Builders of robot cells that load lathes and grinders need a small three-jaw pneumatic parallel gripper for the end of the arm. It takes round parts from outside or by their bore and must present them centred to the machine. One buyer fits the same gripper in many cells and keeps spares at its customers' plants. Its fingers, adapters and switches already exist, so their interfaces are fixed. Its fitters regrease grippers on the arm, with the fingers off. The work is dry and indoors, with light dust.

The maker is a machining shop without casting or moulding plant. One fitter assembles each unit with hand tools.

| Need | Target or limit |
|---|---|
| Output | 4,000 a year |
| Envelope without fingers | 80 mm diameter, 60 mm high |
| Mass without fingers | 450 g at most |
| Air | filtered, unoiled, 0.3 to 0.7 MPa; two M5 connections |
| Travel of each finger | 4 ± 0.2 mm |
| Grip per finger at 0.5 MPa, inward or outward | 130 N at 20 mm above the face; 100 N at 50 mm |
| Part held at rest | 1.8 kg, up to 30 mm above the face; friction 0.1, safety factor 2 |
| Pull along the axis on one finger | 400 N |
| Repeat centring, same grip direction | within 0.1 mm |
| Duty | 60 cycles a minute, 50 ms a stroke, 4 million cycles between greasings |
| Arm adapter | spigot 42 mm across, 3 mm high; three M5 threads on a 52 mm circle, screwed from the finger side; 4 mm pin 28 mm from the axis, opposite one screw |
| Fingers | two M5 screws 12 mm apart; 4 mm key midway, 20 mm from the axis when closed; seat 8 mm wide |
| Position switches | up to four, magnetic; T-grooves 6.4 mm wide inside, 4.8 mm at the mouth, 4.8 mm deep |
| Fasteners | ISO or DIN sizes |

# The design

**From a held part to a cylinder**

1. **Grip cases.** Holding 1.8 kg needs 1.8 × 9.81 × 2 / (3 × 0.1) = 118 N per finger. The 130 N target at 20 mm is harder, and inward grip is its weaker direction if the rod takes area from that side of the piston. For strength I use 0.7 MPa and no friction.

2. **A 40 mm bore with a 12 mm rod.** At 0.5 MPa it pushes with 1,257 × 0.5 = 628 N and pulls with (1,257 − 113) × 0.5 = 572 N. A 32 mm bore pulls with only 346 N. After 25 N of seal drag and friction of 0.12 on a 40° ramp, that leaves 100 N per jaw. A 50 mm bore cuts into the mounting holes, whose inner edges lie 23.25 mm from the axis.

**Turning one axial stroke into three equal radial ones**

3. **One wedge drives all three jaws.** This couples them without adjustment. Elbow levers would also do it, but need three levers and three pins. A lever nose of 3 mm radius, 7 mm wide, would carry 318 N on a line at about 750 MPa. A flat ramp spreads the load.

4. **Ramps at 40° to the axis.** The piston stroke is 4 / tan 40° = 4.77 mm.
   - At 20° it would be 11.0 mm. Cylinder and wedge chamber would each grow by 6.2 mm, and the height would pass 63 mm.
   - At 50° each jaw gets 182 / tan(50° + 6.8°) = 119 N before guide friction, which is too little.
   - At 40° the ramp gives 171 N. Guide friction leaves an estimated 142 N at 20 mm.

5. **A slanted T-head in a slanted slot.** The head's outer face pushes the jaw open, and its two back faces pull it closed. Closing is the smaller contact. With the jaws open, each jaw bears on 2 × 1.7 × 5.0 = 17 mm². At 0.7 MPa the normal force is 800 / 3 / sin 40° = 415 N, or 24 MPa. Jaws and wedge are case-hardening steel 16MnCr5, ground where they slide, with 0.04 mm of play in the hook.

**Keeping a tall finger upright**

6. **Each jaw is an inverted T running directly in the body.** The neck is 7.95 mm wide in an 8 mm slot. The foot is 12.5 mm wide and 5.95 mm high in a space 6 mm high. A 370 N load 20 mm above the face bends the neck at its grinding relief to about 25 MPa, allowing for the screw holes. The 400 N pull spreads over 2 × 1.95 × 20 = 78 mm² under the body's lips, or 5 MPa.

7. **Jaws point at the body's corners.** Open, a jaw reaches 34 mm from the axis, inside the 35 mm corner radius. The flatter sides between them take the mounting screws, ports and switches.

**Fitting cylinder, wall and wedge into 48 mm**

8. **The cylinder is bored straight into the body.** From the rear come the adapter's centring mouth, circlip, cap, piston, a 6.5 mm dividing wall and the wedge chamber. The 42 mm cap seat is also the centring mouth, so bore and adapter fit are cut in one chucking.

9. **Rod and wedge are one piece.** The rod runs in the wall's hard-anodised bore, and the piston's wear ring is the second bearing. One M6 screw holds the piston. At 6 N m it clamps with about 6 / (0.2 × 0.006) = 5 kN, against a pull of 800 N. A bonded seal closes the leak along its thread.

10. **Stops are solid.** Closed, the wedge sits on its chamber floor and the piston stays clear of the cap. Open, the piston's hub meets the dividing wall, and the wedge stays 0.23 mm below the cover.

11. **A circlip holds the cap.** The air load is 1,385 × 0.7 = 970 N. On the groove's 170 mm² that is 5.7 MPa. Screws would need a wider rim, which the mounting holes occupy.

**Air in, position out**

12. **Two M5 ports share the side without switch grooves.** Each feeds its chamber through a 1.5 mm drilling. Opening takes 6.0 cm³ × 6 / 0.04 s = 0.9 l/s of free air, and the drilling passes about 1.6 l/s at 0.5 MPa. The front drilling lies beyond the piston seal's path.

13. **Magnet halves sit under the wear ring.** Together they form nearly a full circle, so the piston can stand at any angle. There is no cable inside; switch wires leave along the grooves.

**Making it**

- **Body, aluminium 6061-T6:** sawn from its own extrusion, bored, milled and hard anodised. The lipped grooves run the full length, so the die forms them. Milling them would take 16,000 undercut grooves a year. A steel body would weigh about 690 g.
- **Jaws:** milled from square bar, case-hardened, ground and blackened.
- **Wedge:** turned, milled on a tilted indexer, case-hardened and ground.
- **Piston and cap, 6061-T6:** turned in two chuckings and anodised.
- **Cover, stainless 304:** laser-cut from 2 mm sheet, countersunk and brushed.
- **Bought:** three M3 × 8 screws, the M6 × 12 screw, bonded seal, X-ring, rod seal, O-ring, wear ring, two magnet halves and the circlip.

**Assembly: the hooks set the order**

1. Grease the body and fit the rod seal, lips toward the cylinder.
2. Slide the greased jaws in from outside and leave them 9.5 mm out.
3. Lower the wedge until its heads rest on the hooks. Its 7.6 mm arms pass down the 8 mm slots.
4. Push each jaw in until it meets the wedge, then press the wedge home. The heads draw the jaws in.
5. Pack the chamber with grease and screw on the cover.
6. Glue the magnets into the piston; fit wear ring and X-ring.
7. Turn the body over. Push the piston onto the rod while the cover backs the wedge. Fit the bonded seal and tighten the screw; the jaws keep the wedge from turning.
8. Fit the cap with its O-ring, then the circlip. Test leakage, stroke, force and centring.

For service, three screws free the cover from the finger side, and the chamber is repacked on the arm.

**Check against the brief**

| Target | Verdict |
|---|---|
| 4,000 a year | To be tested: the processes suit this number, but one fitter's pace is not proved |
| 80 × 60 mm | Met: 70 × 51 mm |
| 450 g | Met by estimate: 350 to 380 g; to be weighed |
| 0.3 to 0.7 MPa, M5 | Connections met; running at 0.3 MPa and unoiled, on the assembly grease, to be tested |
| Travel 4 ± 0.2 mm | Nominally met at the finger's seat, unloaded: 4.00 less 0.09 mm for hook and guide play, 3.91 mm. Tolerances are still to be set: rod, wall and pilot may together cost 0.11 / tan 40° = 0.13 mm of stroke |
| Grip 130 N and 100 N | To be tested; weaker direction estimated at 142 N and 112 N |
| 1.8 kg at rest | To be tested; needs 118 N, estimated 130 N at 30 mm and 0.5 MPa. Missed at 0.3 MPa, with about 76 N: the buyer must agree to about 0.46 MPa at least, or a lighter part |
| 400 N pull | Met: 5 MPa under the lips, and 200 × 1.2 × 6 / (20 × 4²) = 4.5 MPa in bending; 6061-T6 yields at about 240 MPa |
| Centring 0.1 mm | To be tested |
| Cycle rate, stroke time, greasing | To be tested; about 40 ms a stroke expected |
| Adapter and fingers | Met: 42 mm mouth 3.8 mm deep, holes on 52 mm, 4 mm pin hole at 28 mm; M5 threads 12 mm apart, 4 mm key groove at 20 mm, seat 7.95 mm |
| Switches | Four grooves met, 6.4, 4.8 and 4.8 mm; sensing through about 6 mm to be tested |
| Regreasing on the arm | Met for the wedge chamber, fingers off; whether its grease reaches the jaw guides is to be tested |
| ISO or DIN fasteners | Met: ISO 7046, ISO 7380-2, DIN 472 |

**Trade-offs and open points**

- Without air there is no grip. A check valve in the arm's air line must hold the pressure if the supply fails; the buyer has yet to confirm one.
- 1.8 kg is a figure at rest. For fast moves I advise 0.5 kg.
- The jaws have no wipers. Open, each leaves a gap of about 3 × 8 mm beside the cover, so dust can enter. This stays open until a life test in light dust; if wear shows, each jaw needs a shield that slides over the cover and closes its gap.
- Guide play of 0.05 mm over a 20 mm foot lets a fingertip 50 mm above the face shift by about 2 × 0.05 / 20 × 60 = 0.3 mm between inward and outward grip.
- At the open stop only 0.5 mm of the front drilling's 1.5 mm lies ahead of the piston's front face, so closing starts gently.
- The stops have no cushions; the user's throttles must limit the speed. The highest speed and finger mass are still to be worked out.
- The wall between each mounting hole and the circlip groove is 1.0 mm.

design.py (build123d, millimetres) builds the pieces and their assembly, and ends with product, the parts list, where each made piece names the folder of its shop programs. Its other words: bodies: what moves as one, the first standing still; joins: how the copies of a body hold; joints: a tree, each at 0 in the pose drawn; flexible: thin and springy; stops: copies that meet at the end of a range; couples: gears, screws, belts and cables; order: each copy with the way it comes from, and how far; show: about six seconds of the product at work; stands: false if it is held, hung or bolted down; mounted: what a wall, door or bench holds; yearly: how many are made in a year; spec: the ratings, loads, sizes and flows of such a product; aside: pushed off its place meanwhile; drives: what moves each axis; tools: tool points with their payload.

FILE: design.py
"""Three-jaw pneumatic centring gripper: 40 mm bore, double-acting."""

import math

from build123d import *


JAW_COUNT = 3
JAW_ANGLES = [360 * k // JAW_COUNT for k in range(JAW_COUNT)]
SIDE_ANGLES = [angle + 180 // JAW_COUNT for angle in JAW_ANGLES]
EDGE = 0.2  # break on the body's edges
LEAD = 0.3  # small lead-in
ENTRY = 0.5  # large lead-in
PLAY = 0.05  # of guides and rod; it comes off the inner part
DRILL_POINT = 140

# Body outline: an extruded section. The sizes of the body's fits hold after hard anodising.
BODY_H = 48
CORNER_D = 70
FACET_R = 29.2  # axis to each of the six facets
FACET_LEAN = 15  # of a facet from the middle of its side
GROOVED_SIDES = SIDE_ANGLES[1:]
GROOVE_OFFSET = 4.9  # along the facet, toward the corner
GROOVE_W = 6.4
GROOVE_MOUTH = 4.8
GROOVE_DEPTH = 4.8
GROOVE_LIP = 0.8
GROOVE_R = 0.4
GROOVE_LIP_R = 0.3

# Mounting: three ISO 4762 M5 screws from the jaw side
MOUNT_PCD = 52
MOUNT_D = 5.5
RECESS_W = 9.5
RECESS_DEPTH = 8
DOWEL_D = 4  # H7, for an ISO 8734 pin
DOWEL_R = 28
DOWEL_DEPTH = 5
DOWEL_DRILL, DOWEL_DRILL_DEPTH = 3.8, 6

# Jaw guides
SLOT_W = 8
SLOT_DEPTH = 12
FOOT_SLOT_H = 6
FOOT_SLOT_W = 13
SLOT_Z = BODY_H - SLOT_DEPTH

# Cover
COVER_D = 32.7
COVER_T = 2
COVER_SEAT_D = 33.3
NOTCH_W = 8.8
NOTCH_R = 9  # axis to the notch's end
NOTCH_CORNER = 0.2
SCREW_PCD = 23.5
COVER_HOLE = 3.6
COVER_SINK = 6.4
COVER_Z = BODY_H - COVER_T

# Threads: diameter, pitch, tap drill
M3, M5, M6 = (3, 0.5, 2.5), (5, 0.8, 4.2), (6, 1, 5)
COVER_THREAD, COVER_DRILL = 7.5, 9  # below the cover's seat

# Jaw
JAW_TRAVEL = 4
JAW_R = 20  # axis to the key groove, closed
JAW_L = 20
JAW_H = 15
JAW_W = SLOT_W - PLAY
JAW_CORNER = 0.5
PAD_CHAMFER = 0.3
FINGER_PITCH = 12
FINGER_SINK = 5.3
FINGER_THREAD, FINGER_DRILL = 7, 8.5
KEY_W = 4  # H9, for the finger's key
KEY_DEPTH = 2
FOOT_W = 12.5
FOOT_H = FOOT_SLOT_H - PLAY
RELIEF_Z, RELIEF_H, RELIEF_DEPTH = FOOT_H + 0.1, 1, 0.3  # run-out of the grinding wheel between neck and foot
NOSE_L = 2  # runs under the cover
NOSE_H = 9.8
GREASE_X, GREASE_L, GREASE_W, GREASE_DEPTH = 4, 8, 5, 2  # grease pocket in the sole
JAW_Z = SLOT_Z + PLAY / 2

# Wedge hook: the ramps and the faces behind head and hooks are ground after hardening
RAMP_ANGLE = 40  # from the axis
RAMP_R = 5.5  # where the ramp's plane meets the body's face, closed
HOOK_SLOT_W, HOOK_SLOT_T = 8.4, 2.8
HOOK_MOUTH, HOOK_T = 4.2, 2.5
HOOK_PLAY = 0.04  # of a head in its slot
HOOK_LEAD_ANGLE = 30  # of the funnel at the slot's entry
HEAD_W, WEB_W = 7.6, 3.8
HEAD_T = HOOK_SLOT_T - HOOK_PLAY
TRACK_W = 2.8  # room for a hook behind the head
RAMP_RATIO = math.tan(math.radians(RAMP_ANGLE))
HOOK_L = FOOT_H / math.cos(math.radians(RAMP_ANGLE)) + HOOK_SLOT_T * RAMP_RATIO - ENTRY  # along the ramp, from the sole to the funnel
STROKE = JAW_TRAVEL / RAMP_RATIO

# Wedge and its chamber, whose floor is the closed stop; there the heads still stand 5 mm up in the jaws
WEDGE_D, WEDGE_H = 32, 8
WEDGE_BLEND = 12  # between two arms
CHAMBER_D, CHAMBER_DEPTH = 17, 15
ARM_POCKET_R = 16  # axis to the centre of the pocket's round end
CHAMBER_Z = BODY_H - CHAMBER_DEPTH
ROD_HOLE = 12  # H8, of the dividing wall, the seal and the piston's pilot
ROD_D = ROD_HOLE - PLAY
ROD_RELIEF_W, ROD_RELIEF_D = 1, 11.5  # run-out of the grinding wheel
ROD_LEAD = 1  # takes the rod through its seal
ROD_THREAD, ROD_DRILL = 9.5, 12

# Dividing wall: the ground rod runs in its hard-anodised bore, and the piston's wear ring is the second bearing
WALL_T = 6.5
ROD_SEAL_D, ROD_SEAL_H = 16, 2.2
ROD_GROOVE_W, ROD_GROOVE_LAND = 2.5, 1  # the land lies toward the cylinder
BORE_END_Z = CHAMBER_Z - WALL_T
ROD_GROOVE_Z = BORE_END_Z + ROD_GROOVE_LAND

# Rear cap, on a circlip DIN 472 42 x 1.75
CAP_SEAT_D = 42  # H8; its mouth centres the gripper on the robot's adapter
CLIP_Z = 3.8  # the edge that DIN 472 asks for
CLIP_GROOVE_D, CLIP_GROOVE_W, CLIP_T = 44.5, 1.85, 1.75
CAP_D = CAP_SEAT_D - 2 * PLAY
CAP_T = 4
CAP_DISH_D, CAP_DISH_DEPTH = 32, 1  # lightens the cap
CAP_GROOVE_D, CAP_GROOVE_W = 39.6, 2
CAP_RING_D, CAP_RING_CORD = 39, 1.5
CAP_FLOAT = 0.2  # between circlip and shoulder
CAP_Z = CLIP_Z + CLIP_T
SHOULDER_Z = CAP_Z + CAP_T + CAP_FLOAT

# Cylinder
BORE = 40  # H8, Ra 0.4
BORE_MOUTH_D, BORE_MOUTH_L = 41, 1.7  # the rear port ends here, clear of the passing seal, which is 40.5 across
SEAL_LEAD_ANGLE = 20
TURNED_CORNER = 0.4
BORE_MOUTH_Z = SHOULDER_Z + BORE_MOUTH_L
BORE_Z = BORE_MOUTH_Z + (BORE_MOUTH_D - BORE) / 2 / math.tan(math.radians(SEAL_LEAD_ANGLE))

# Air ports, M5 x 0.8
PORT_ANGLE = SIDE_ANGLES[0] - FACET_LEAN
PORT_OFFSET = -4  # along the facet
PORT_THREAD, PORT_DRILL = 5.5, 6.8
PORT_SINK = 5.4
ORIFICE_D, ORIFICE_DEPTH = 1.5, 11
ORIFICE_LAND = 0.6  # between the cap's shoulder and the rear drilling
PORT_Z = (SHOULDER_Z + ORIFICE_LAND + ORIFICE_D / 2, BORE_END_Z - TURNED_CORNER - ORIFICE_D / 2)  # opening, closing

# Piston; heights count from its rear face
PISTON_D = 39.6
PISTON_LAND = 0.9  # on each side of the wear ring
PISTON_HUB_D, PISTON_HUB_H = 20, 0.9
X_GROOVE_Z, X_GROOVE_W, X_GROOVE_D = 1.4, 3.1, 35.3  # squeezes the ring by 10 per cent
X_RING_CORD = 2.62
BAND_W, BAND_GROOVE_W, BAND_GROOVE_D, BAND_GAP = 3, 3.1, 37, 1.5  # wear ring, which lies over the magnet
BAND_Z = X_GROOVE_Z + X_GROOVE_W + PISTON_LAND + BAND_GROOVE_W / 2
PISTON_H = BAND_Z + BAND_GROOVE_W / 2 + PISTON_LAND
PISTON_L = PISTON_H + PISTON_HUB_H
PISTON_Z = BORE_END_Z - STROKE - PISTON_L
MAGNET_OD, MAGNET_ID, MAGNET_W, MAGNET_GAP = 36.8, 31.1, 1.9, 0.4
MAGNET_GROOVE_D, MAGNET_GROOVE_W = 31, 2
PILOT_DEPTH = 2
BOLT_L, BOLT_HOLE = 12, 6.2
BOLT_POCKET_D, BOLT_POCKET_Z = 28, 3.8  # lightens the piston and takes the screw's head
BOLT_SEAT_D, BOLT_SEAT_Z = 11.5, 4.4  # centres the bonded seal
WASHER_OD, WASHER_WEB, WASHER_ID, WASHER_T, WASHER_LIP = 11, 8.25, 6.7, 1, 0.15  # bonded seal M6
WASHER_Z = PISTON_Z + BOLT_SEAT_Z - WASHER_T
ROD_L = WALL_T + STROKE + PILOT_DEPTH

# Cover screw ISO 7046 M3 x 8
SCREW_L = 8
SCREW_HEAD_D, SCREW_RIM = 5.5, 0.4
CROSS_L, CROSS_W, CROSS_CORE = 3.7, 1, 1.9
CROSS_DEPTH, CROSS_TAPER = 1.8, 15
DIMPLE_D, DIMPLE_R, DIMPLE_ANGLE = 0.7, 1.7, -45  # between two arms of the cross
SCREW_TURNS = (-20, -25, 35)
SCREW_NECK = SCREW_RIM + (SCREW_HEAD_D - M3[0]) / 2
SCREW_Z = BODY_H - (COVER_SINK - SCREW_HEAD_D) / 2 + SCREW_RIM

UP = (Align.CENTER, Align.CENTER, Align.MIN)
DOWN = (Align.CENTER, Align.CENTER, Align.MAX)
ABOVE = (Align.CENTER, Align.MIN)
BELOW = (Align.CENTER, Align.MAX)
OUTWARD = (Align.MIN, Align.CENTER)
INWARD = (Align.MAX, Align.CENTER)


def on_circle(r, angle, z=0):
    return (r * math.cos(math.radians(angle)), r * math.sin(math.radians(angle)), z)


def ramp_r(z):
    """Radius of a closed jaw's ramp at height z of the gripper."""
    return RAMP_R + (BODY_H - z) * RAMP_RATIO


def hook_plane(x):
    """Across a ramp that passes through (x, 0, 0): z runs down the ramp, y points into the jaw."""
    a = math.radians(RAMP_ANGLE)
    return Plane(origin=(x, 0, 0), x_dir=(0, 1, 0), z_dir=(math.sin(a), 0, -math.cos(a)))


def blind_hole(d, depth, drill, drill_depth, sink):
    """A tapped or reamed hole down from z = 0, with its chamfer and the drill's point."""
    point = drill / 2 / math.tan(math.radians(DRILL_POINT / 2))
    with BuildPart(mode=Mode.PRIVATE) as hole:
        with BuildSketch(Plane.XZ):
            Polygon((0, 0), (0, -drill_depth - point), (drill / 2, -drill_depth), (drill / 2, -depth), (d / 2, -depth), (d / 2, (d - sink) / 2), (sink / 2, 0), align=None)
        revolve(axis=Axis.Z)
    return hole.part


def tapped_hole(thread, depth, drill_depth, sink):
    return blind_hole(thread[0], depth, thread[2], drill_depth, sink)


def circles(part, d, z):
    """The round edges of diameter d about the part's axis at height z."""
    return [e for e in part.edges().filter_by(GeomType.CIRCLE) if abs(2 * e.radius - d) < 1e-3 and (e.arc_center - Vector(0, 0, z)).length < 1e-3]


def body_section():
    """The extruded section: six facets, three round corners and four switch grooves."""
    with BuildSketch(mode=Mode.PRIVATE) as groove:
        with Locations((-GROOVE_LIP, 0)):
            Rectangle(GROOVE_DEPTH - GROOVE_LIP, GROOVE_W, align=INWARD)
        fillet(groove.vertices(), GROOVE_R)
        Rectangle(GROOVE_DEPTH, GROOVE_MOUTH)
    with BuildSketch(mode=Mode.PRIVATE) as section:
        Circle(CORNER_D / 2)
        with Locations([Rot(0, 0, side + way * FACET_LEAN) * Pos(FACET_R, 0) for side in SIDE_ANGLES for way in (-1, 1)]):
            Rectangle(CORNER_D, CORNER_D, align=OUTWARD, mode=Mode.SUBTRACT)
        places = [Rot(0, 0, side + way * FACET_LEAN) * Pos(FACET_R, way * GROOVE_OFFSET) for side in GROOVED_SIDES for way in (-1, 1)]
        with Locations(places):
            add(groove.sketch, mode=Mode.SUBTRACT)
        tips = [(place * Pos(x, way * GROOVE_MOUTH / 2)).position for place in places for x in (0, -GROOVE_LIP) for way in (-1, 1)]
        fillet([v for v in section.vertices() if any((v.center() - tip).length < 1e-3 for tip in tips)], GROOVE_LIP_R)
    return section.sketch


def make_body():
    with BuildPart() as body:
        extrude(body_section(), amount=BODY_H)
        chamfer(body.faces().sort_by(Axis.Z)[0].edges(), EDGE)

        # Jaw face: cover seat, guide necks and open recesses for the mounting screws
        with Locations((0, 0, BODY_H)):
            Cylinder(COVER_SEAT_D / 2, COVER_T, align=DOWN, mode=Mode.SUBTRACT)
        with BuildSketch(Plane.XY.offset(BODY_H)):
            with PolarLocations(0, JAW_COUNT, JAW_ANGLES[0]):
                Rectangle(CORNER_D, SLOT_W, align=OUTWARD)
        extrude(amount=-SLOT_DEPTH, mode=Mode.SUBTRACT)
        with BuildSketch(Plane.XY.offset(BODY_H)):
            with PolarLocations(MOUNT_PCD / 2 + RECESS_W / 2, JAW_COUNT, SIDE_ANGLES[0]):
                SlotCenterToCenter(RECESS_W, RECESS_W)
        extrude(amount=-RECESS_DEPTH, mode=Mode.SUBTRACT)
        chamfer(body.edges().group_by(Axis.Z)[-1], EDGE)

        # Wide part of the T-slots; a chamfer under each lip clears the jaw's inside corner
        for angle in JAW_ANGLES:
            with BuildSketch(Plane(origin=(0, 0, SLOT_Z), x_dir=on_circle(1, angle + 90), z_dir=on_circle(1, angle))):
                Rectangle(FOOT_SLOT_W, FOOT_SLOT_H, align=ABOVE)
                with Locations((0, FOOT_SLOT_H)):
                    Trapezoid(SLOT_W + 2 * LEAD, 2 * LEAD, 45, align=ABOVE)
            extrude(amount=CORNER_D, mode=Mode.SUBTRACT)

        # Wedge chamber with a pocket for each arm
        with BuildSketch(Plane.XY.offset(CHAMBER_Z)):
            Circle(CHAMBER_D / 2)
            with PolarLocations(ARM_POCKET_R / 2, JAW_COUNT, JAW_ANGLES[0]):
                SlotCenterToCenter(ARM_POCKET_R, SLOT_W)
        extrude(amount=CHAMBER_DEPTH, mode=Mode.SUBTRACT)

        # Cap seat, cylinder and the rod's bore, with the grooves for circlip and rod seal
        with BuildSketch(Plane.XZ) as cylinder:
            Polygon((0, 0), (CAP_SEAT_D / 2, 0), (CAP_SEAT_D / 2, SHOULDER_Z), (BORE_MOUTH_D / 2, SHOULDER_Z), (BORE_MOUTH_D / 2, BORE_MOUTH_Z), (BORE / 2, BORE_Z),
                    (BORE / 2, BORE_END_Z), (ROD_HOLE / 2, BORE_END_Z), (ROD_HOLE / 2, CHAMBER_Z), (0, CHAMBER_Z), align=None)
            fillet(cylinder.vertices().sort_by_distance((BORE / 2, BORE_END_Z, 0))[0], TURNED_CORNER)
        revolve(axis=Axis.Z, mode=Mode.SUBTRACT)
        for d, z, w in ((CLIP_GROOVE_D, CLIP_Z, CLIP_GROOVE_W), (ROD_SEAL_D, ROD_GROOVE_Z, ROD_GROOVE_W)):
            with Locations((0, 0, z)):
                Cylinder(d / 2, w, align=UP, mode=Mode.SUBTRACT)
        chamfer(circles(body, CAP_SEAT_D, 0), ENTRY)
        chamfer(circles(body, ROD_HOLE, CHAMBER_Z), LEAD)
        chamfer(circles(body, ROD_HOLE, BORE_END_Z), EDGE)
        chamfer(circles(body, CAP_SEAT_D, CLIP_Z + CLIP_GROOVE_W), LEAD)  # takes the cap's O-ring past the circlip groove

        # Mounting holes, dowel hole and the cover's threads
        with Locations(Plane.XY.rotated((180, 0, 0))):
            with Locations([on_circle(MOUNT_PCD / 2, -side) for side in SIDE_ANGLES]):
                CounterSinkHole(MOUNT_D / 2, MOUNT_D / 2 + LEAD, BODY_H, 90)
            with Locations((DOWEL_R, 0)):
                add(blind_hole(DOWEL_D, DOWEL_DEPTH, DOWEL_DRILL, DOWEL_DRILL_DEPTH, DOWEL_D + 2 * LEAD), mode=Mode.SUBTRACT)
        with Locations([on_circle(SCREW_PCD / 2, side, COVER_Z) for side in SIDE_ANGLES]):
            add(tapped_hole(M3, COVER_THREAD, COVER_DRILL, M3[0] + 2 * EDGE), mode=Mode.SUBTRACT)

        # Air ports, each with a drilling into its chamber
        with Locations([Rot(0, 0, PORT_ANGLE) * Pos(FACET_R, PORT_OFFSET, z) * Rot(0, 90, 0) for z in PORT_Z]):
            add(tapped_hole(M5, PORT_THREAD, PORT_DRILL, PORT_SINK), mode=Mode.SUBTRACT)
            Cylinder(ORIFICE_D / 2, ORIFICE_DEPTH, align=DOWN, mode=Mode.SUBTRACT)
    return body.part


def make_jaw():
    """Origin: under the key groove, on the sole; +x points away from the gripper's axis."""
    front, flare = -HOOK_SLOT_T - HOOK_T, HOOK_T * math.tan(math.radians(HOOK_LEAD_ANGLE))
    across = hook_plane(ramp_r(JAW_Z) - JAW_R)
    entry = across.offset(-HOOK_L)
    with BuildPart() as jaw:
        with BuildSketch() as foot:
            with Locations((JAW_L / 2, 0)):
                Rectangle(JAW_L / 2 + JAW_R, FOOT_W, align=INWARD)
            fillet(foot.vertices().group_by(Axis.X)[-1], JAW_CORNER)
        extrude(amount=FOOT_H)
        chamfer(jaw.faces().sort_by(Axis.Z)[0].edges(), LEAD)
        with BuildSketch():
            with Locations((GREASE_X, 0)):
                SlotOverall(GREASE_L, GREASE_W)
        extrude(amount=GREASE_DEPTH, mode=Mode.SUBTRACT)
        with BuildSketch(Plane.XY.offset(FOOT_H)):
            with Locations((-NOSE_L / 2, 0)):
                RectangleRounded(JAW_L + NOSE_L, JAW_W, JAW_CORNER)
        extrude(amount=NOSE_H - FOOT_H)
        with BuildSketch(Plane.XY.offset(NOSE_H)):
            RectangleRounded(JAW_L, JAW_W, JAW_CORNER)
        extrude(amount=JAW_H - NOSE_H)
        with Locations([(0, way * JAW_W / 2, RELIEF_Z) for way in (-1, 1)]):
            Box(2 * JAW_L, 2 * RELIEF_DEPTH, RELIEF_H, align=UP, mode=Mode.SUBTRACT)

        # Finger face: two pads with M5 holes, and the key groove between them
        with Locations((0, 0, JAW_H)):
            Box(KEY_W, FOOT_W, KEY_DEPTH, align=DOWN, mode=Mode.SUBTRACT)
        chamfer(jaw.edges().group_by(Axis.Z)[-1], PAD_CHAMFER)
        with Locations((0, 0, JAW_H)):
            with GridLocations(FINGER_PITCH, 0, 2, 1):
                add(tapped_hole(M5, FINGER_THREAD, FINGER_DRILL, FINGER_SINK), mode=Mode.SUBTRACT)

        # Slanted T-slot; the two hooks lead the foot into the body
        with BuildSketch(across):
            Rectangle(HOOK_SLOT_W, HOOK_SLOT_T, align=BELOW)
            Rectangle(HOOK_MOUTH, -front, align=BELOW)
            Polygon((0, front), (FOOT_W / 2 - ENTRY, front), (FOOT_W / 2 + ENTRY, front + 2 * ENTRY), (FOOT_W / 2 + ENTRY, -JAW_L), (0, -JAW_L), align=None)
            mirror(about=Plane.YZ)
        extrude(amount=JAW_L, both=True, mode=Mode.SUBTRACT)

        # Funnel at the slot's upper end: the hooks fall back from the wedge's head, and the mouth opens for its web
        with BuildSketch(Plane(entry.origin, x_dir=-entry.z_dir, z_dir=-entry.x_dir)):
            Polygon((0, HOOK_SLOT_T / 2), (HOOK_T, HOOK_SLOT_T / 2), (HOOK_T, HOOK_SLOT_T + flare), (0, HOOK_SLOT_T), align=None)
        extrude(amount=FOOT_W, both=True, mode=Mode.SUBTRACT)
        with BuildSketch(Plane(entry.origin, x_dir=entry.x_dir, z_dir=entry.y_dir)):
            Trapezoid(HOOK_MOUTH + 2 * flare, HOOK_T, 90 - HOOK_LEAD_ANGLE, align=BELOW, rotation=180)
        extrude(amount=front, mode=Mode.SUBTRACT)
    return jaw.part


def make_wedge():
    """Three-armed wedge with its rod. Origin: on the axis, under the arms."""
    lead = ROD_LEAD * math.tan(math.radians(SEAL_LEAD_ANGLE))
    with BuildPart() as wedge:
        with BuildSketch() as arms:
            with PolarLocations(0, JAW_COUNT, JAW_ANGLES[0]):
                Rectangle(WEDGE_D, HEAD_W, align=OUTWARD)
            fillet(arms.vertices().sort_by_distance((0, 0, 0))[:JAW_COUNT], WEDGE_BLEND)
            Circle(WEDGE_D / 2, mode=Mode.INTERSECT)
        extrude(amount=WEDGE_H)
        chamfer(wedge.faces().sort_by(Axis.Z)[0].edges(), LEAD)

        # A slanted T-head on each arm: the ramp in front, a track for a hook on each side
        for angle in JAW_ANGLES:
            with BuildSketch(Plane(Rot(0, 0, angle) * hook_plane(ramp_r(CHAMBER_Z)).location * Pos(0, -HOOK_PLAY / 2))):
                Rectangle(2 * HEAD_W, WEDGE_H, align=ABOVE)
                with Locations([(way * (WEB_W + HEAD_W) / 2, -HEAD_T) for way in (-1, 1)]):
                    Rectangle(HEAD_W, TRACK_W, align=BELOW)
            extrude(amount=WEDGE_D / 2, both=True, mode=Mode.SUBTRACT)

        with BuildSketch(Plane.XZ):
            Polygon((0, 0), (0, -ROD_L), (ROD_D / 2 - lead, -ROD_L), (ROD_D / 2, ROD_LEAD - ROD_L), (ROD_D / 2, -ROD_RELIEF_W),
                    (ROD_RELIEF_D / 2, -ROD_RELIEF_W), (ROD_RELIEF_D / 2, 0), align=None)
        revolve(axis=Axis.Z)
        with Locations(Pos(0, 0, -ROD_L) * Rot(180, 0, 0)):
            add(tapped_hole(M6, ROD_THREAD, ROD_DRILL, M6[0] + 2 * LEAD), mode=Mode.SUBTRACT)
    return wedge.part


def ring_groove(outer, inner, z, width):
    """An outside groove from z up, as a solid."""
    with BuildPart(mode=Mode.PRIVATE) as groove:
        with BuildSketch(Plane.XY.offset(z)):
            Circle(outer / 2)
            Circle(inner / 2, mode=Mode.SUBTRACT)
        extrude(amount=width)
    return groove.part


def make_piston():
    """Its hub carries the rod and is the open stop. Origin: the rear face."""
    with BuildPart() as piston:
        Cylinder(PISTON_D / 2, PISTON_H, align=UP)
        Cylinder(PISTON_HUB_D / 2, PISTON_L, align=UP)
        Cylinder(BOLT_POCKET_D / 2, BOLT_POCKET_Z, align=UP, mode=Mode.SUBTRACT)
        fillet(circles(piston, PISTON_HUB_D, PISTON_H) + circles(piston, BOLT_POCKET_D, BOLT_POCKET_Z), TURNED_CORNER)
        add(ring_groove(BORE, X_GROOVE_D, X_GROOVE_Z, X_GROOVE_W), mode=Mode.SUBTRACT)
        add(ring_groove(BORE, BAND_GROOVE_D, BAND_Z - BAND_GROOVE_W / 2, BAND_GROOVE_W), mode=Mode.SUBTRACT)
        add(ring_groove(BORE, MAGNET_GROOVE_D, BAND_Z - MAGNET_GROOVE_W / 2, MAGNET_GROOVE_W), mode=Mode.SUBTRACT)
        Cylinder(BOLT_HOLE / 2, PISTON_L, align=UP, mode=Mode.SUBTRACT)
        Cylinder(BOLT_SEAT_D / 2, BOLT_SEAT_Z, align=UP, mode=Mode.SUBTRACT)
        with Locations((0, 0, PISTON_L)):
            Cylinder(ROD_HOLE / 2, PILOT_DEPTH, align=DOWN, mode=Mode.SUBTRACT)
        for d, z in ((PISTON_D, 0), (PISTON_D, PISTON_H), (ROD_HOLE, PISTON_L), (BOLT_POCKET_D, 0), (BOLT_SEAT_D, BOLT_POCKET_Z)):
            chamfer(circles(piston, d, z), LEAD)
    return piston.part


def make_rear_cap():
    """Shuts the cylinder; the piston stays clear of it. Origin: the face that bears on the circlip."""
    with BuildPart() as cap:
        Cylinder(CAP_D / 2, CAP_T, align=UP)
        with Locations((0, 0, CAP_T)):
            Cylinder(CAP_DISH_D / 2, CAP_DISH_DEPTH, align=DOWN, mode=Mode.SUBTRACT)
        fillet(circles(cap, CAP_DISH_D, CAP_T - CAP_DISH_DEPTH), TURNED_CORNER)
        chamfer(circles(cap, CAP_D, CAP_T), EDGE)
        add(ring_groove(CAP_SEAT_D, CAP_GROOVE_D, (CAP_T - CAP_GROOVE_W) / 2, CAP_GROOVE_W), mode=Mode.SUBTRACT)
    return cap.part


def make_cover():
    with BuildPart() as cover:
        with BuildSketch() as blank:
            Circle(COVER_D / 2)
            with PolarLocations(NOTCH_R, JAW_COUNT, JAW_ANGLES[0]):
                Rectangle(COVER_D, NOTCH_W, align=OUTWARD, mode=Mode.SUBTRACT)
            fillet(blank.vertices().sort_by_distance((0, 0, 0))[:2 * JAW_COUNT], NOTCH_CORNER)
        extrude(amount=COVER_T)
        with Locations([on_circle(SCREW_PCD / 2, side, COVER_T) for side in SIDE_ANGLES]):
            CounterSinkHole(COVER_HOLE / 2, COVER_SINK / 2, COVER_T, 90)
    return cover.part


# Bought parts

def make_cover_screw():
    r, tip = M3[0] / 2, M3[1] / 2
    with BuildPart() as screw:
        with BuildSketch(Plane.XZ):
            Polygon((0, 0), (0, -SCREW_L), (r - tip, -SCREW_L), (r, tip - SCREW_L), (r, -SCREW_NECK), (SCREW_HEAD_D / 2, -SCREW_RIM), (SCREW_HEAD_D / 2, 0), align=None)
        revolve(axis=Axis.Z)
        fillet(circles(screw, SCREW_HEAD_D, 0), EDGE)
        for plane in (Plane.XZ, Plane.YZ):
            with BuildSketch(plane):
                Polygon((CROSS_L / 2, 0), (-CROSS_L / 2, 0), (-CROSS_W / 2, -CROSS_DEPTH), (CROSS_W / 2, -CROSS_DEPTH), align=None)
            extrude(amount=CROSS_W / 2, both=True, mode=Mode.SUBTRACT)
        with BuildSketch():
            Rectangle(CROSS_CORE, CROSS_CORE, rotation=45)
        extrude(amount=-CROSS_DEPTH, taper=CROSS_TAPER, mode=Mode.SUBTRACT)
        with Locations(on_circle(DIMPLE_R, DIMPLE_ANGLE)):
            Cone(0, DIMPLE_D / 2, DIMPLE_D / 2, align=DOWN, mode=Mode.SUBTRACT)
    return screw.part


def make_piston_screw():
    """Its flange covers the whole bonded seal."""
    flange_d, flange_h, dome_d, dome_r, crown_d, head_h, socket, socket_depth = 13.6, 1.2, 10, 5.6, 5, 3.3, 4, 2.1  # ISO 7380-2 M6
    with BuildPart() as screw:
        with BuildSketch(Plane.XZ):
            with BuildLine():
                Polyline((crown_d / 2, head_h), (0, head_h), (0, 0), (flange_d / 2, 0), (flange_d / 2, flange_h), (dome_d / 2, flange_h))
                RadiusArc((crown_d / 2, head_h), (dome_d / 2, flange_h), dome_r)
            make_face()
        revolve(axis=Axis.Z)
        Cylinder(M6[0] / 2, BOLT_L, align=DOWN)
        chamfer(circles(screw, M6[0], -BOLT_L), ENTRY)
        with BuildSketch(Plane.XY.offset(head_h)):
            RegularPolygon(socket / 2, 6, major_radius=False)
        extrude(amount=-socket_depth, mode=Mode.SUBTRACT)
    return screw.part


def make_bonded_seal_ring():
    with BuildPart() as ring:
        with BuildSketch():
            Circle(WASHER_OD / 2)
            Circle(WASHER_WEB / 2, mode=Mode.SUBTRACT)
        extrude(amount=WASHER_T)
    return ring.part


def make_bonded_seal_lip():
    r, w = WASHER_ID / 2, (WASHER_WEB - WASHER_ID) / 2 - 0.01
    with BuildPart() as lip:
        with BuildSketch(Plane.XZ):
            Polygon((r, 0.3 * WASHER_T), (r + w / 4, -WASHER_LIP), (r + w / 2, -WASHER_LIP), (r + w, 0), (r + w, WASHER_T),
                    (r + w / 2, WASHER_T + WASHER_LIP), (r + w / 4, WASHER_T + WASHER_LIP), (r, 0.7 * WASHER_T), align=None)
        revolve(axis=Axis.Z)
    return lip.part


def make_piston_seal():
    """Four-lobed X-ring, stretched onto its groove and not yet squeezed."""
    lobe = X_RING_CORD / 5
    with BuildPart() as seal:
        with BuildSketch(Plane.XZ):
            with Locations(((X_GROOVE_D + BORE) / 4, 0)):
                Rectangle(X_RING_CORD - lobe, X_RING_CORD - lobe)
                with GridLocations(X_RING_CORD - 2 * lobe, X_RING_CORD - 2 * lobe, 2, 2):
                    Circle(lobe)
        revolve(axis=Axis.Z)
    return seal.part


def make_rod_seal():
    """U-cup: the heel at z = 0, the lips down toward the pressure, spread as before fitting."""
    r, w, h, spread = ROD_HOLE / 2, (ROD_SEAL_D - ROD_HOLE) / 2, ROD_SEAL_H, 0.15
    with BuildPart() as seal:
        with BuildSketch(Plane.XZ):
            Polygon((r + 0.05 * w, 0), (r + 0.05 * w, -0.4 * h), (r - spread, -0.85 * h), (r + 0.05 * w, -h), (r + 0.25 * w, -h), (r + 0.45 * w, -0.5 * h),
                    (r + 0.55 * w, -0.5 * h), (r + 0.75 * w, -h), (r + 0.95 * w, -h), (r + w + spread, -0.85 * h), (r + 0.95 * w, -0.4 * h), (r + 0.95 * w, 0), align=None)
        revolve(axis=Axis.Z)
    return seal.part


def make_cap_seal():
    with BuildPart() as seal:
        Torus((CAP_RING_D + CAP_RING_CORD) / 2, CAP_RING_CORD / 2)
    return seal.part


def make_wear_ring():
    with BuildPart() as ring:
        with BuildSketch():
            Circle((BORE - PLAY) / 2)
            Circle(BAND_GROOVE_D / 2, mode=Mode.SUBTRACT)
            Rectangle(BORE, BAND_GAP, align=OUTWARD, mode=Mode.SUBTRACT)
        extrude(amount=BAND_W / 2, both=True)
    return ring.part


def make_magnet():
    """Half a ring, magnetised along the axis."""
    with BuildPart() as magnet:
        with BuildSketch():
            Circle(MAGNET_OD / 2)
            Circle(MAGNET_ID / 2, mode=Mode.SUBTRACT)
            with Locations((MAGNET_GAP / 2, 0)):
                Rectangle(MAGNET_OD, MAGNET_OD, align=OUTWARD, mode=Mode.INTERSECT)
        extrude(amount=MAGNET_W / 2, both=True)
    return magnet.part


def make_circlip():
    lug, width, hole, gap = 5.9, 4.1, 2.5, 7.1  # DIN 472 42 x 1.75, as fitted
    outer = CLIP_GROOVE_D / 2
    reach, across = outer - lug + hole, gap / 2 + hole
    turn = math.asin(across / reach)
    with BuildPart() as ring:
        with BuildSketch() as flat:
            Circle(outer + width)
            with Locations((0, -0.2 * width)):
                Circle(outer - 0.8 * width, mode=Mode.SUBTRACT)
            with Locations(Rot(0, 0, math.degrees(turn)) * Pos(-gap / 4, -outer)):
                Rectangle(2 * hole + gap / 2, 2 * lug)
            mirror(about=Plane.YZ)
            Circle(outer, mode=Mode.INTERSECT)
            Rectangle(gap, 2 * outer, align=BELOW, mode=Mode.SUBTRACT)
            fillet(flat.vertices(), 0.2 * width)
            with Locations([(way * across, -reach * math.cos(turn)) for way in (-1, 1)]):
                Circle(hole / 2, mode=Mode.SUBTRACT)
        extrude(amount=CLIP_T)
    return ring.part


if __name__ == "__main__":
    jaw, screw, magnet = make_jaw(), make_cover_screw(), make_magnet()
    assembly = Compound(children=[
        Location() * make_body(),  # Body-1
        *[Rot(0, 0, angle) * Pos(JAW_R, 0, JAW_Z) * jaw for angle in JAW_ANGLES],  # Jaw
        Pos(0, 0, COVER_Z) * make_cover(),  # Cover-1
        *[Pos(on_circle(SCREW_PCD / 2, side, SCREW_Z)) * Rot(0, 0, turn) * screw for side, turn in zip(SIDE_ANGLES, SCREW_TURNS)],  # Cover screw
        Pos(0, 0, CHAMBER_Z) * make_wedge(),  # Wedge-1
        Pos(0, 0, ROD_GROOVE_Z + ROD_GROOVE_W) * make_rod_seal(),  # Rod seal-1
        Pos(0, 0, PISTON_Z) * make_piston(),  # Piston-1
        Pos(0, 0, PISTON_Z + X_GROOVE_Z + X_GROOVE_W / 2) * make_piston_seal(),  # Piston seal-1
        *[Pos(0, 0, PISTON_Z + BAND_Z) * Rot(0, 0, angle) * magnet for angle in (0, 180)],  # Magnet
        Pos(0, 0, PISTON_Z + BAND_Z) * make_wear_ring(),  # Wear ring-1
        Pos(0, 0, WASHER_Z) * make_bonded_seal_ring(),  # Bonded seal ring-1
        Pos(0, 0, WASHER_Z) * make_bonded_seal_lip(),  # Bonded seal lip-1
        Pos(0, 0, WASHER_Z) * Rot(180, 0, 0) * make_piston_screw(),  # Piston screw-1
        Pos(0, 0, CAP_Z) * make_rear_cap(),  # Rear cap-1
        Pos(0, 0, CAP_Z + CAP_T / 2) * make_cap_seal(),  # Cap O-ring-1
        Pos(0, 0, CLIP_Z) * make_circlip(),  # Circlip-1
    ])


def port_point(z, depth):
    return tuple((Rot(0, 0, PORT_ANGLE) * Pos(FACET_R - depth, PORT_OFFSET, z)).position)


JAWS = [(f"jaw {k}", f"Jaw-{k}", on_circle(1, angle)) for k, angle in enumerate(JAW_ANGLES, 1)]
BONDED_SEAL = "bonded seal M6, 6.7 x 11 x 1, nitrile, 400 bar"
FRONT, REAR = [0, 0, 1], [0, 0, -1]
JAW_DRAWN_OUT = 9.5  # within 1 mm: the wedge's tips pass the noses, and its heads come to rest on the hooks
PULL = 570  # newtons, of the piston at 0.5 MPa
GRIP_HEIGHT = 20  # of the fingers' grip point above the face
CHAMBERS = [[0, -BOLT_POCKET_D / 2, z] for z in PORT_Z]  # behind and before the piston

# Supply: filtered air, 0.3 to 0.7 MPa, from the robot's 5/2 valve. The rear port opens the jaws, the front port closes them.
# The user's magnetic switches lie in the grooves; there is nothing electric inside.
# Lubrication: the air needs no oil. Every sliding face and seal is greased as it goes in (see the order), with 3 g in all of a lithium-soap
# PAO grease with PTFE, NLGI 2, that suits NBR. Every 5 million cycles the wedge chamber is filled again, under the cover.
product = {
    "name": "Three-jaw pneumatic centring gripper, 40 mm bore, double-acting",
    "yearly": 4000,
    "pieces": {
        "Body": {"folder": "body", "material": "aluminium 6061-T6", "finish": "#c2c192 anodised aluminium"},
        "Jaw": {"folder": "jaw", "material": "case-hardening steel 16MnCr5", "finish": "blackened steel"},
        "Wedge": {"folder": "wedge", "material": "case-hardening steel 16MnCr5", "finish": "ground steel"},
        "Piston": {"folder": "piston", "material": "aluminium 6061-T6", "finish": "anodised aluminium"},
        "Rear cap": {"folder": "rear_cap", "material": "aluminium 6061-T6", "finish": "anodised aluminium"},
        "Cover": {"folder": "cover", "material": "stainless steel 304", "finish": "brushed stainless steel"},
        "Cover screw": {"bought": "countersunk screw ISO 7046 M3 x 8, cross recess, A2, with locking patch", "material": "stainless steel 304", "finish": "stainless steel",
                        "grams": 0.5, "threads": [{"male": True, "d": M3[0], "pitch": M3[1], "from": [0, 0, -SCREW_NECK], "to": [0, 0, -SCREW_L]}]},
        "Piston screw": {"bought": "flanged button head screw ISO 7380-2 M6 x 12, class 10.9, with locking patch", "material": "bolt steel 23MnB4", "finish": "blackened steel",
                         "grams": 4.3, "threads": [{"male": True, "d": M6[0], "pitch": M6[1], "from": [0, 0, 0], "to": [0, 0, -BOLT_L]}]},
        "Bonded seal ring": {"bought": BONDED_SEAL, "material": "zinc steel", "finish": "zinc steel", "grams": 0.32},
        "Bonded seal lip": {"bought": BONDED_SEAL, "material": "rubber NBR", "finish": "black rubber", "grams": 0.023},
        "Piston seal": {"bought": "X-ring 34.59 x 2.62, NBR 70", "material": "rubber NBR", "finish": "black rubber", "grams": 0.8},
        "Rod seal": {"bought": "pneumatic rod seal 12 x 16 x 2.2, U-cup, NBR 80", "material": "rubber NBR", "finish": "black rubber", "grams": 0.2},
        "Cap O-ring": {"bought": "ORING 39x1.5", "material": "rubber NBR"},
        "Wear ring": {"bought": "split piston wear ring 40 x 37 x 3, filled PTFE", "material": "PTFE", "finish": "#6b5a45 plastic", "grams": 1.2, "flexible": True},
        "Magnet": {"bought": "bonded NdFeB magnet, half ring 36.8 x 31.1 x 1.9, epoxy-coated, for 40 mm pistons", "material": "bonded NdFeB", "finish": "dark grey plastic", "grams": 1.7},
        "Circlip": {"bought": "bore circlip DIN 472 42 x 1.75, groove 44.5 x 1.85", "material": "spring steel", "finish": "blackened spring steel", "grams": 5.4, "flexible": True},
    },
    "bodies": {
        "frame": ["Body-1"],
        "piston": ["Piston-1", "Wedge-1", "Piston screw-1", "Bonded seal ring-1", "Bonded seal lip-1", "Piston seal-1", "Wear ring-1", "Magnet-1", "Magnet-2"],
        **{name: [copy] for name, copy, _ in JAWS},
    },
    "joins": [["Magnet-1", "Piston-1", "glue"], ["Magnet-2", "Piston-1", "glue"]],  # two-part epoxy
    "joints": [
        {"name": "piston", "type": "slide", "on": "frame", "moves": "piston", "at": [0, 0, PISTON_Z + BAND_Z], "axis": FRONT, "range": [0, STROKE]},
        *[{"name": name, "type": "slide", "on": "frame", "moves": name, "at": [JAW_R * way[0], JAW_R * way[1], JAW_Z + FOOT_H / 2], "axis": way, "range": [0, JAW_TRAVEL]}
          for name, _, way in JAWS],
    ],
    "stops": [
        {"joint": "piston", "at": 0, "between": ["Wedge-1", "Body-1"]},
        {"joint": "piston", "at": STROKE, "between": ["Piston-1", "Body-1"]},
    ],
    "couples": [{"follows": name, "drive": "piston", "ratio": RAMP_RATIO, "between": [copy, "Wedge-1"]} for name, copy, _ in JAWS],
    # The piston pulls with 570 N at 0.5 MPa and 800 N at 0.7 MPa, and pushes with a tenth more; a stroke takes 40 ms.
    # Least grip of a jaw at 0.5 MPa, greased (friction 0.12), 20, 30 and 50 mm above the face: 148, 136 and 116 N opening, 142, 130 and 112 N closing.
    # A check valve in the robot's air line keeps the grip if the supply fails.
    "drives": [{"joint": "piston", "by": ["Body-1", "Piston-1"], "rated": PULL, "peak": 800, "speed": 120}],
    "tools": [{"on": "Jaw-1", "at": [0, 0, BODY_H + GRIP_HEIGHT], "payload_kg": 1.8}],
    "order": [
        {"put": ["Body-1"]},  # grease both bores, the seal's groove and the T-slots
        {"put": ["Rod seal-1"], "from": REAR, "travel": 35},  # greased
        *[{"put": [copy], "from": way, "travel": 35} for _, copy, way in JAWS],  # grease on foot, neck and hook, the sole's pocket filled; left drawn out
        # One piece moves at a time, each to a stop: the greased wedge is lowered until its heads rest on the hooks, 9 mm above its seat;
        # each jaw is pushed in until its ramp meets the wedge's, 7.5 mm out, which sets its slot under the head; the wedge is pressed home and draws the jaws in.
        {"put": ["Wedge-1"], "from": FRONT, "travel": 45, "aside": {copy: [JAW_DRAWN_OUT * v for v in way] for _, copy, way in JAWS}},
        {"put": ["Cover-1"], "from": FRONT, "travel": 10},  # over a chamber packed with grease; it backs the wedge while the piston goes on
        {"put": ["Cover screw-1", "Cover screw-2", "Cover screw-3"], "from": FRONT, "travel": 15},
        {"group": "piston", "steps": [
            {"put": ["Piston-1"]},
            {"put": ["Magnet-1"], "from": [1, 0, 0], "travel": 25},
            {"put": ["Magnet-2"], "from": [-1, 0, 0], "travel": 25},
            {"put": ["Wear ring-1"], "from": FRONT, "travel": 10},
            {"put": ["Piston seal-1"], "from": REAR, "travel": 12},  # greased, also between its lobes
        ]},
        # The body now stands rear up, with the wedge on the cover. The screw is tightened to 6 N m; the jaws keep the wedge from turning.
        {"put": ["@piston"], "from": REAR, "travel": 30},
        {"put": ["Bonded seal ring-1", "Bonded seal lip-1"], "from": REAR, "travel": 20},  # greased, which keeps it in its seat
        {"put": ["Piston screw-1"], "from": REAR, "travel": 40},
        {"group": "cap", "steps": [{"put": ["Rear cap-1"]}, {"put": ["Cap O-ring-1"], "from": FRONT, "travel": 6}]},  # greased
        {"put": ["@cap"], "from": REAR, "travel": 12},
        {"put": ["Circlip-1"], "from": REAR, "travel": 8},
    ],
    "show": [
        {"move": {"piston": STROKE}, "seconds": 1},
        {"move": {"piston": STROKE / 3}, "seconds": 1},
        {"move": {"piston": STROKE}, "seconds": 1},
        {"move": {"piston": 0}, "seconds": 1},
        {"move": {"piston": STROKE}, "seconds": 1},
        {"move": {"piston": 0}, "seconds": 1},
    ],
    "stands": False,
    "mounted": ["Body-1"],
    "spec": {
        "size": [None, None, SLOT_Z + JAW_H],
        "grams": 350,
        "mates": [["Body-1", f"PCD {MOUNT_PCD}"], ["Body-1", "M5"], ["Jaw-1", "M5"]],
        "work": [{"drive": "piston", "by": "fluid", "out": "jaw 1", "travel": JAW_TRAVEL, "newtons": 130, "rated": PULL}],
        "flows": [{"of": "air", "bar": 7, "in": port_point(z, 1), "out": chamber, "bore": ORIFICE_D} for z, chamber in zip(PORT_Z, CHAMBERS)],
        "loads": [
            {"in": "Body-1", "bar": 7},
            {"on": "Jaw-1", "newtons": 400, "way": FRONT, "at": [JAW_R, 0, SLOT_Z + JAW_H]},  # rated pull on a finger
            {"on": "Jaw-1", "newtons": 370, "way": [1, 0, 0], "at": [JAW_R, 0, BODY_H + GRIP_HEIGHT]},  # a little over the grip at 0.7 MPa without friction
        ],
    },
}
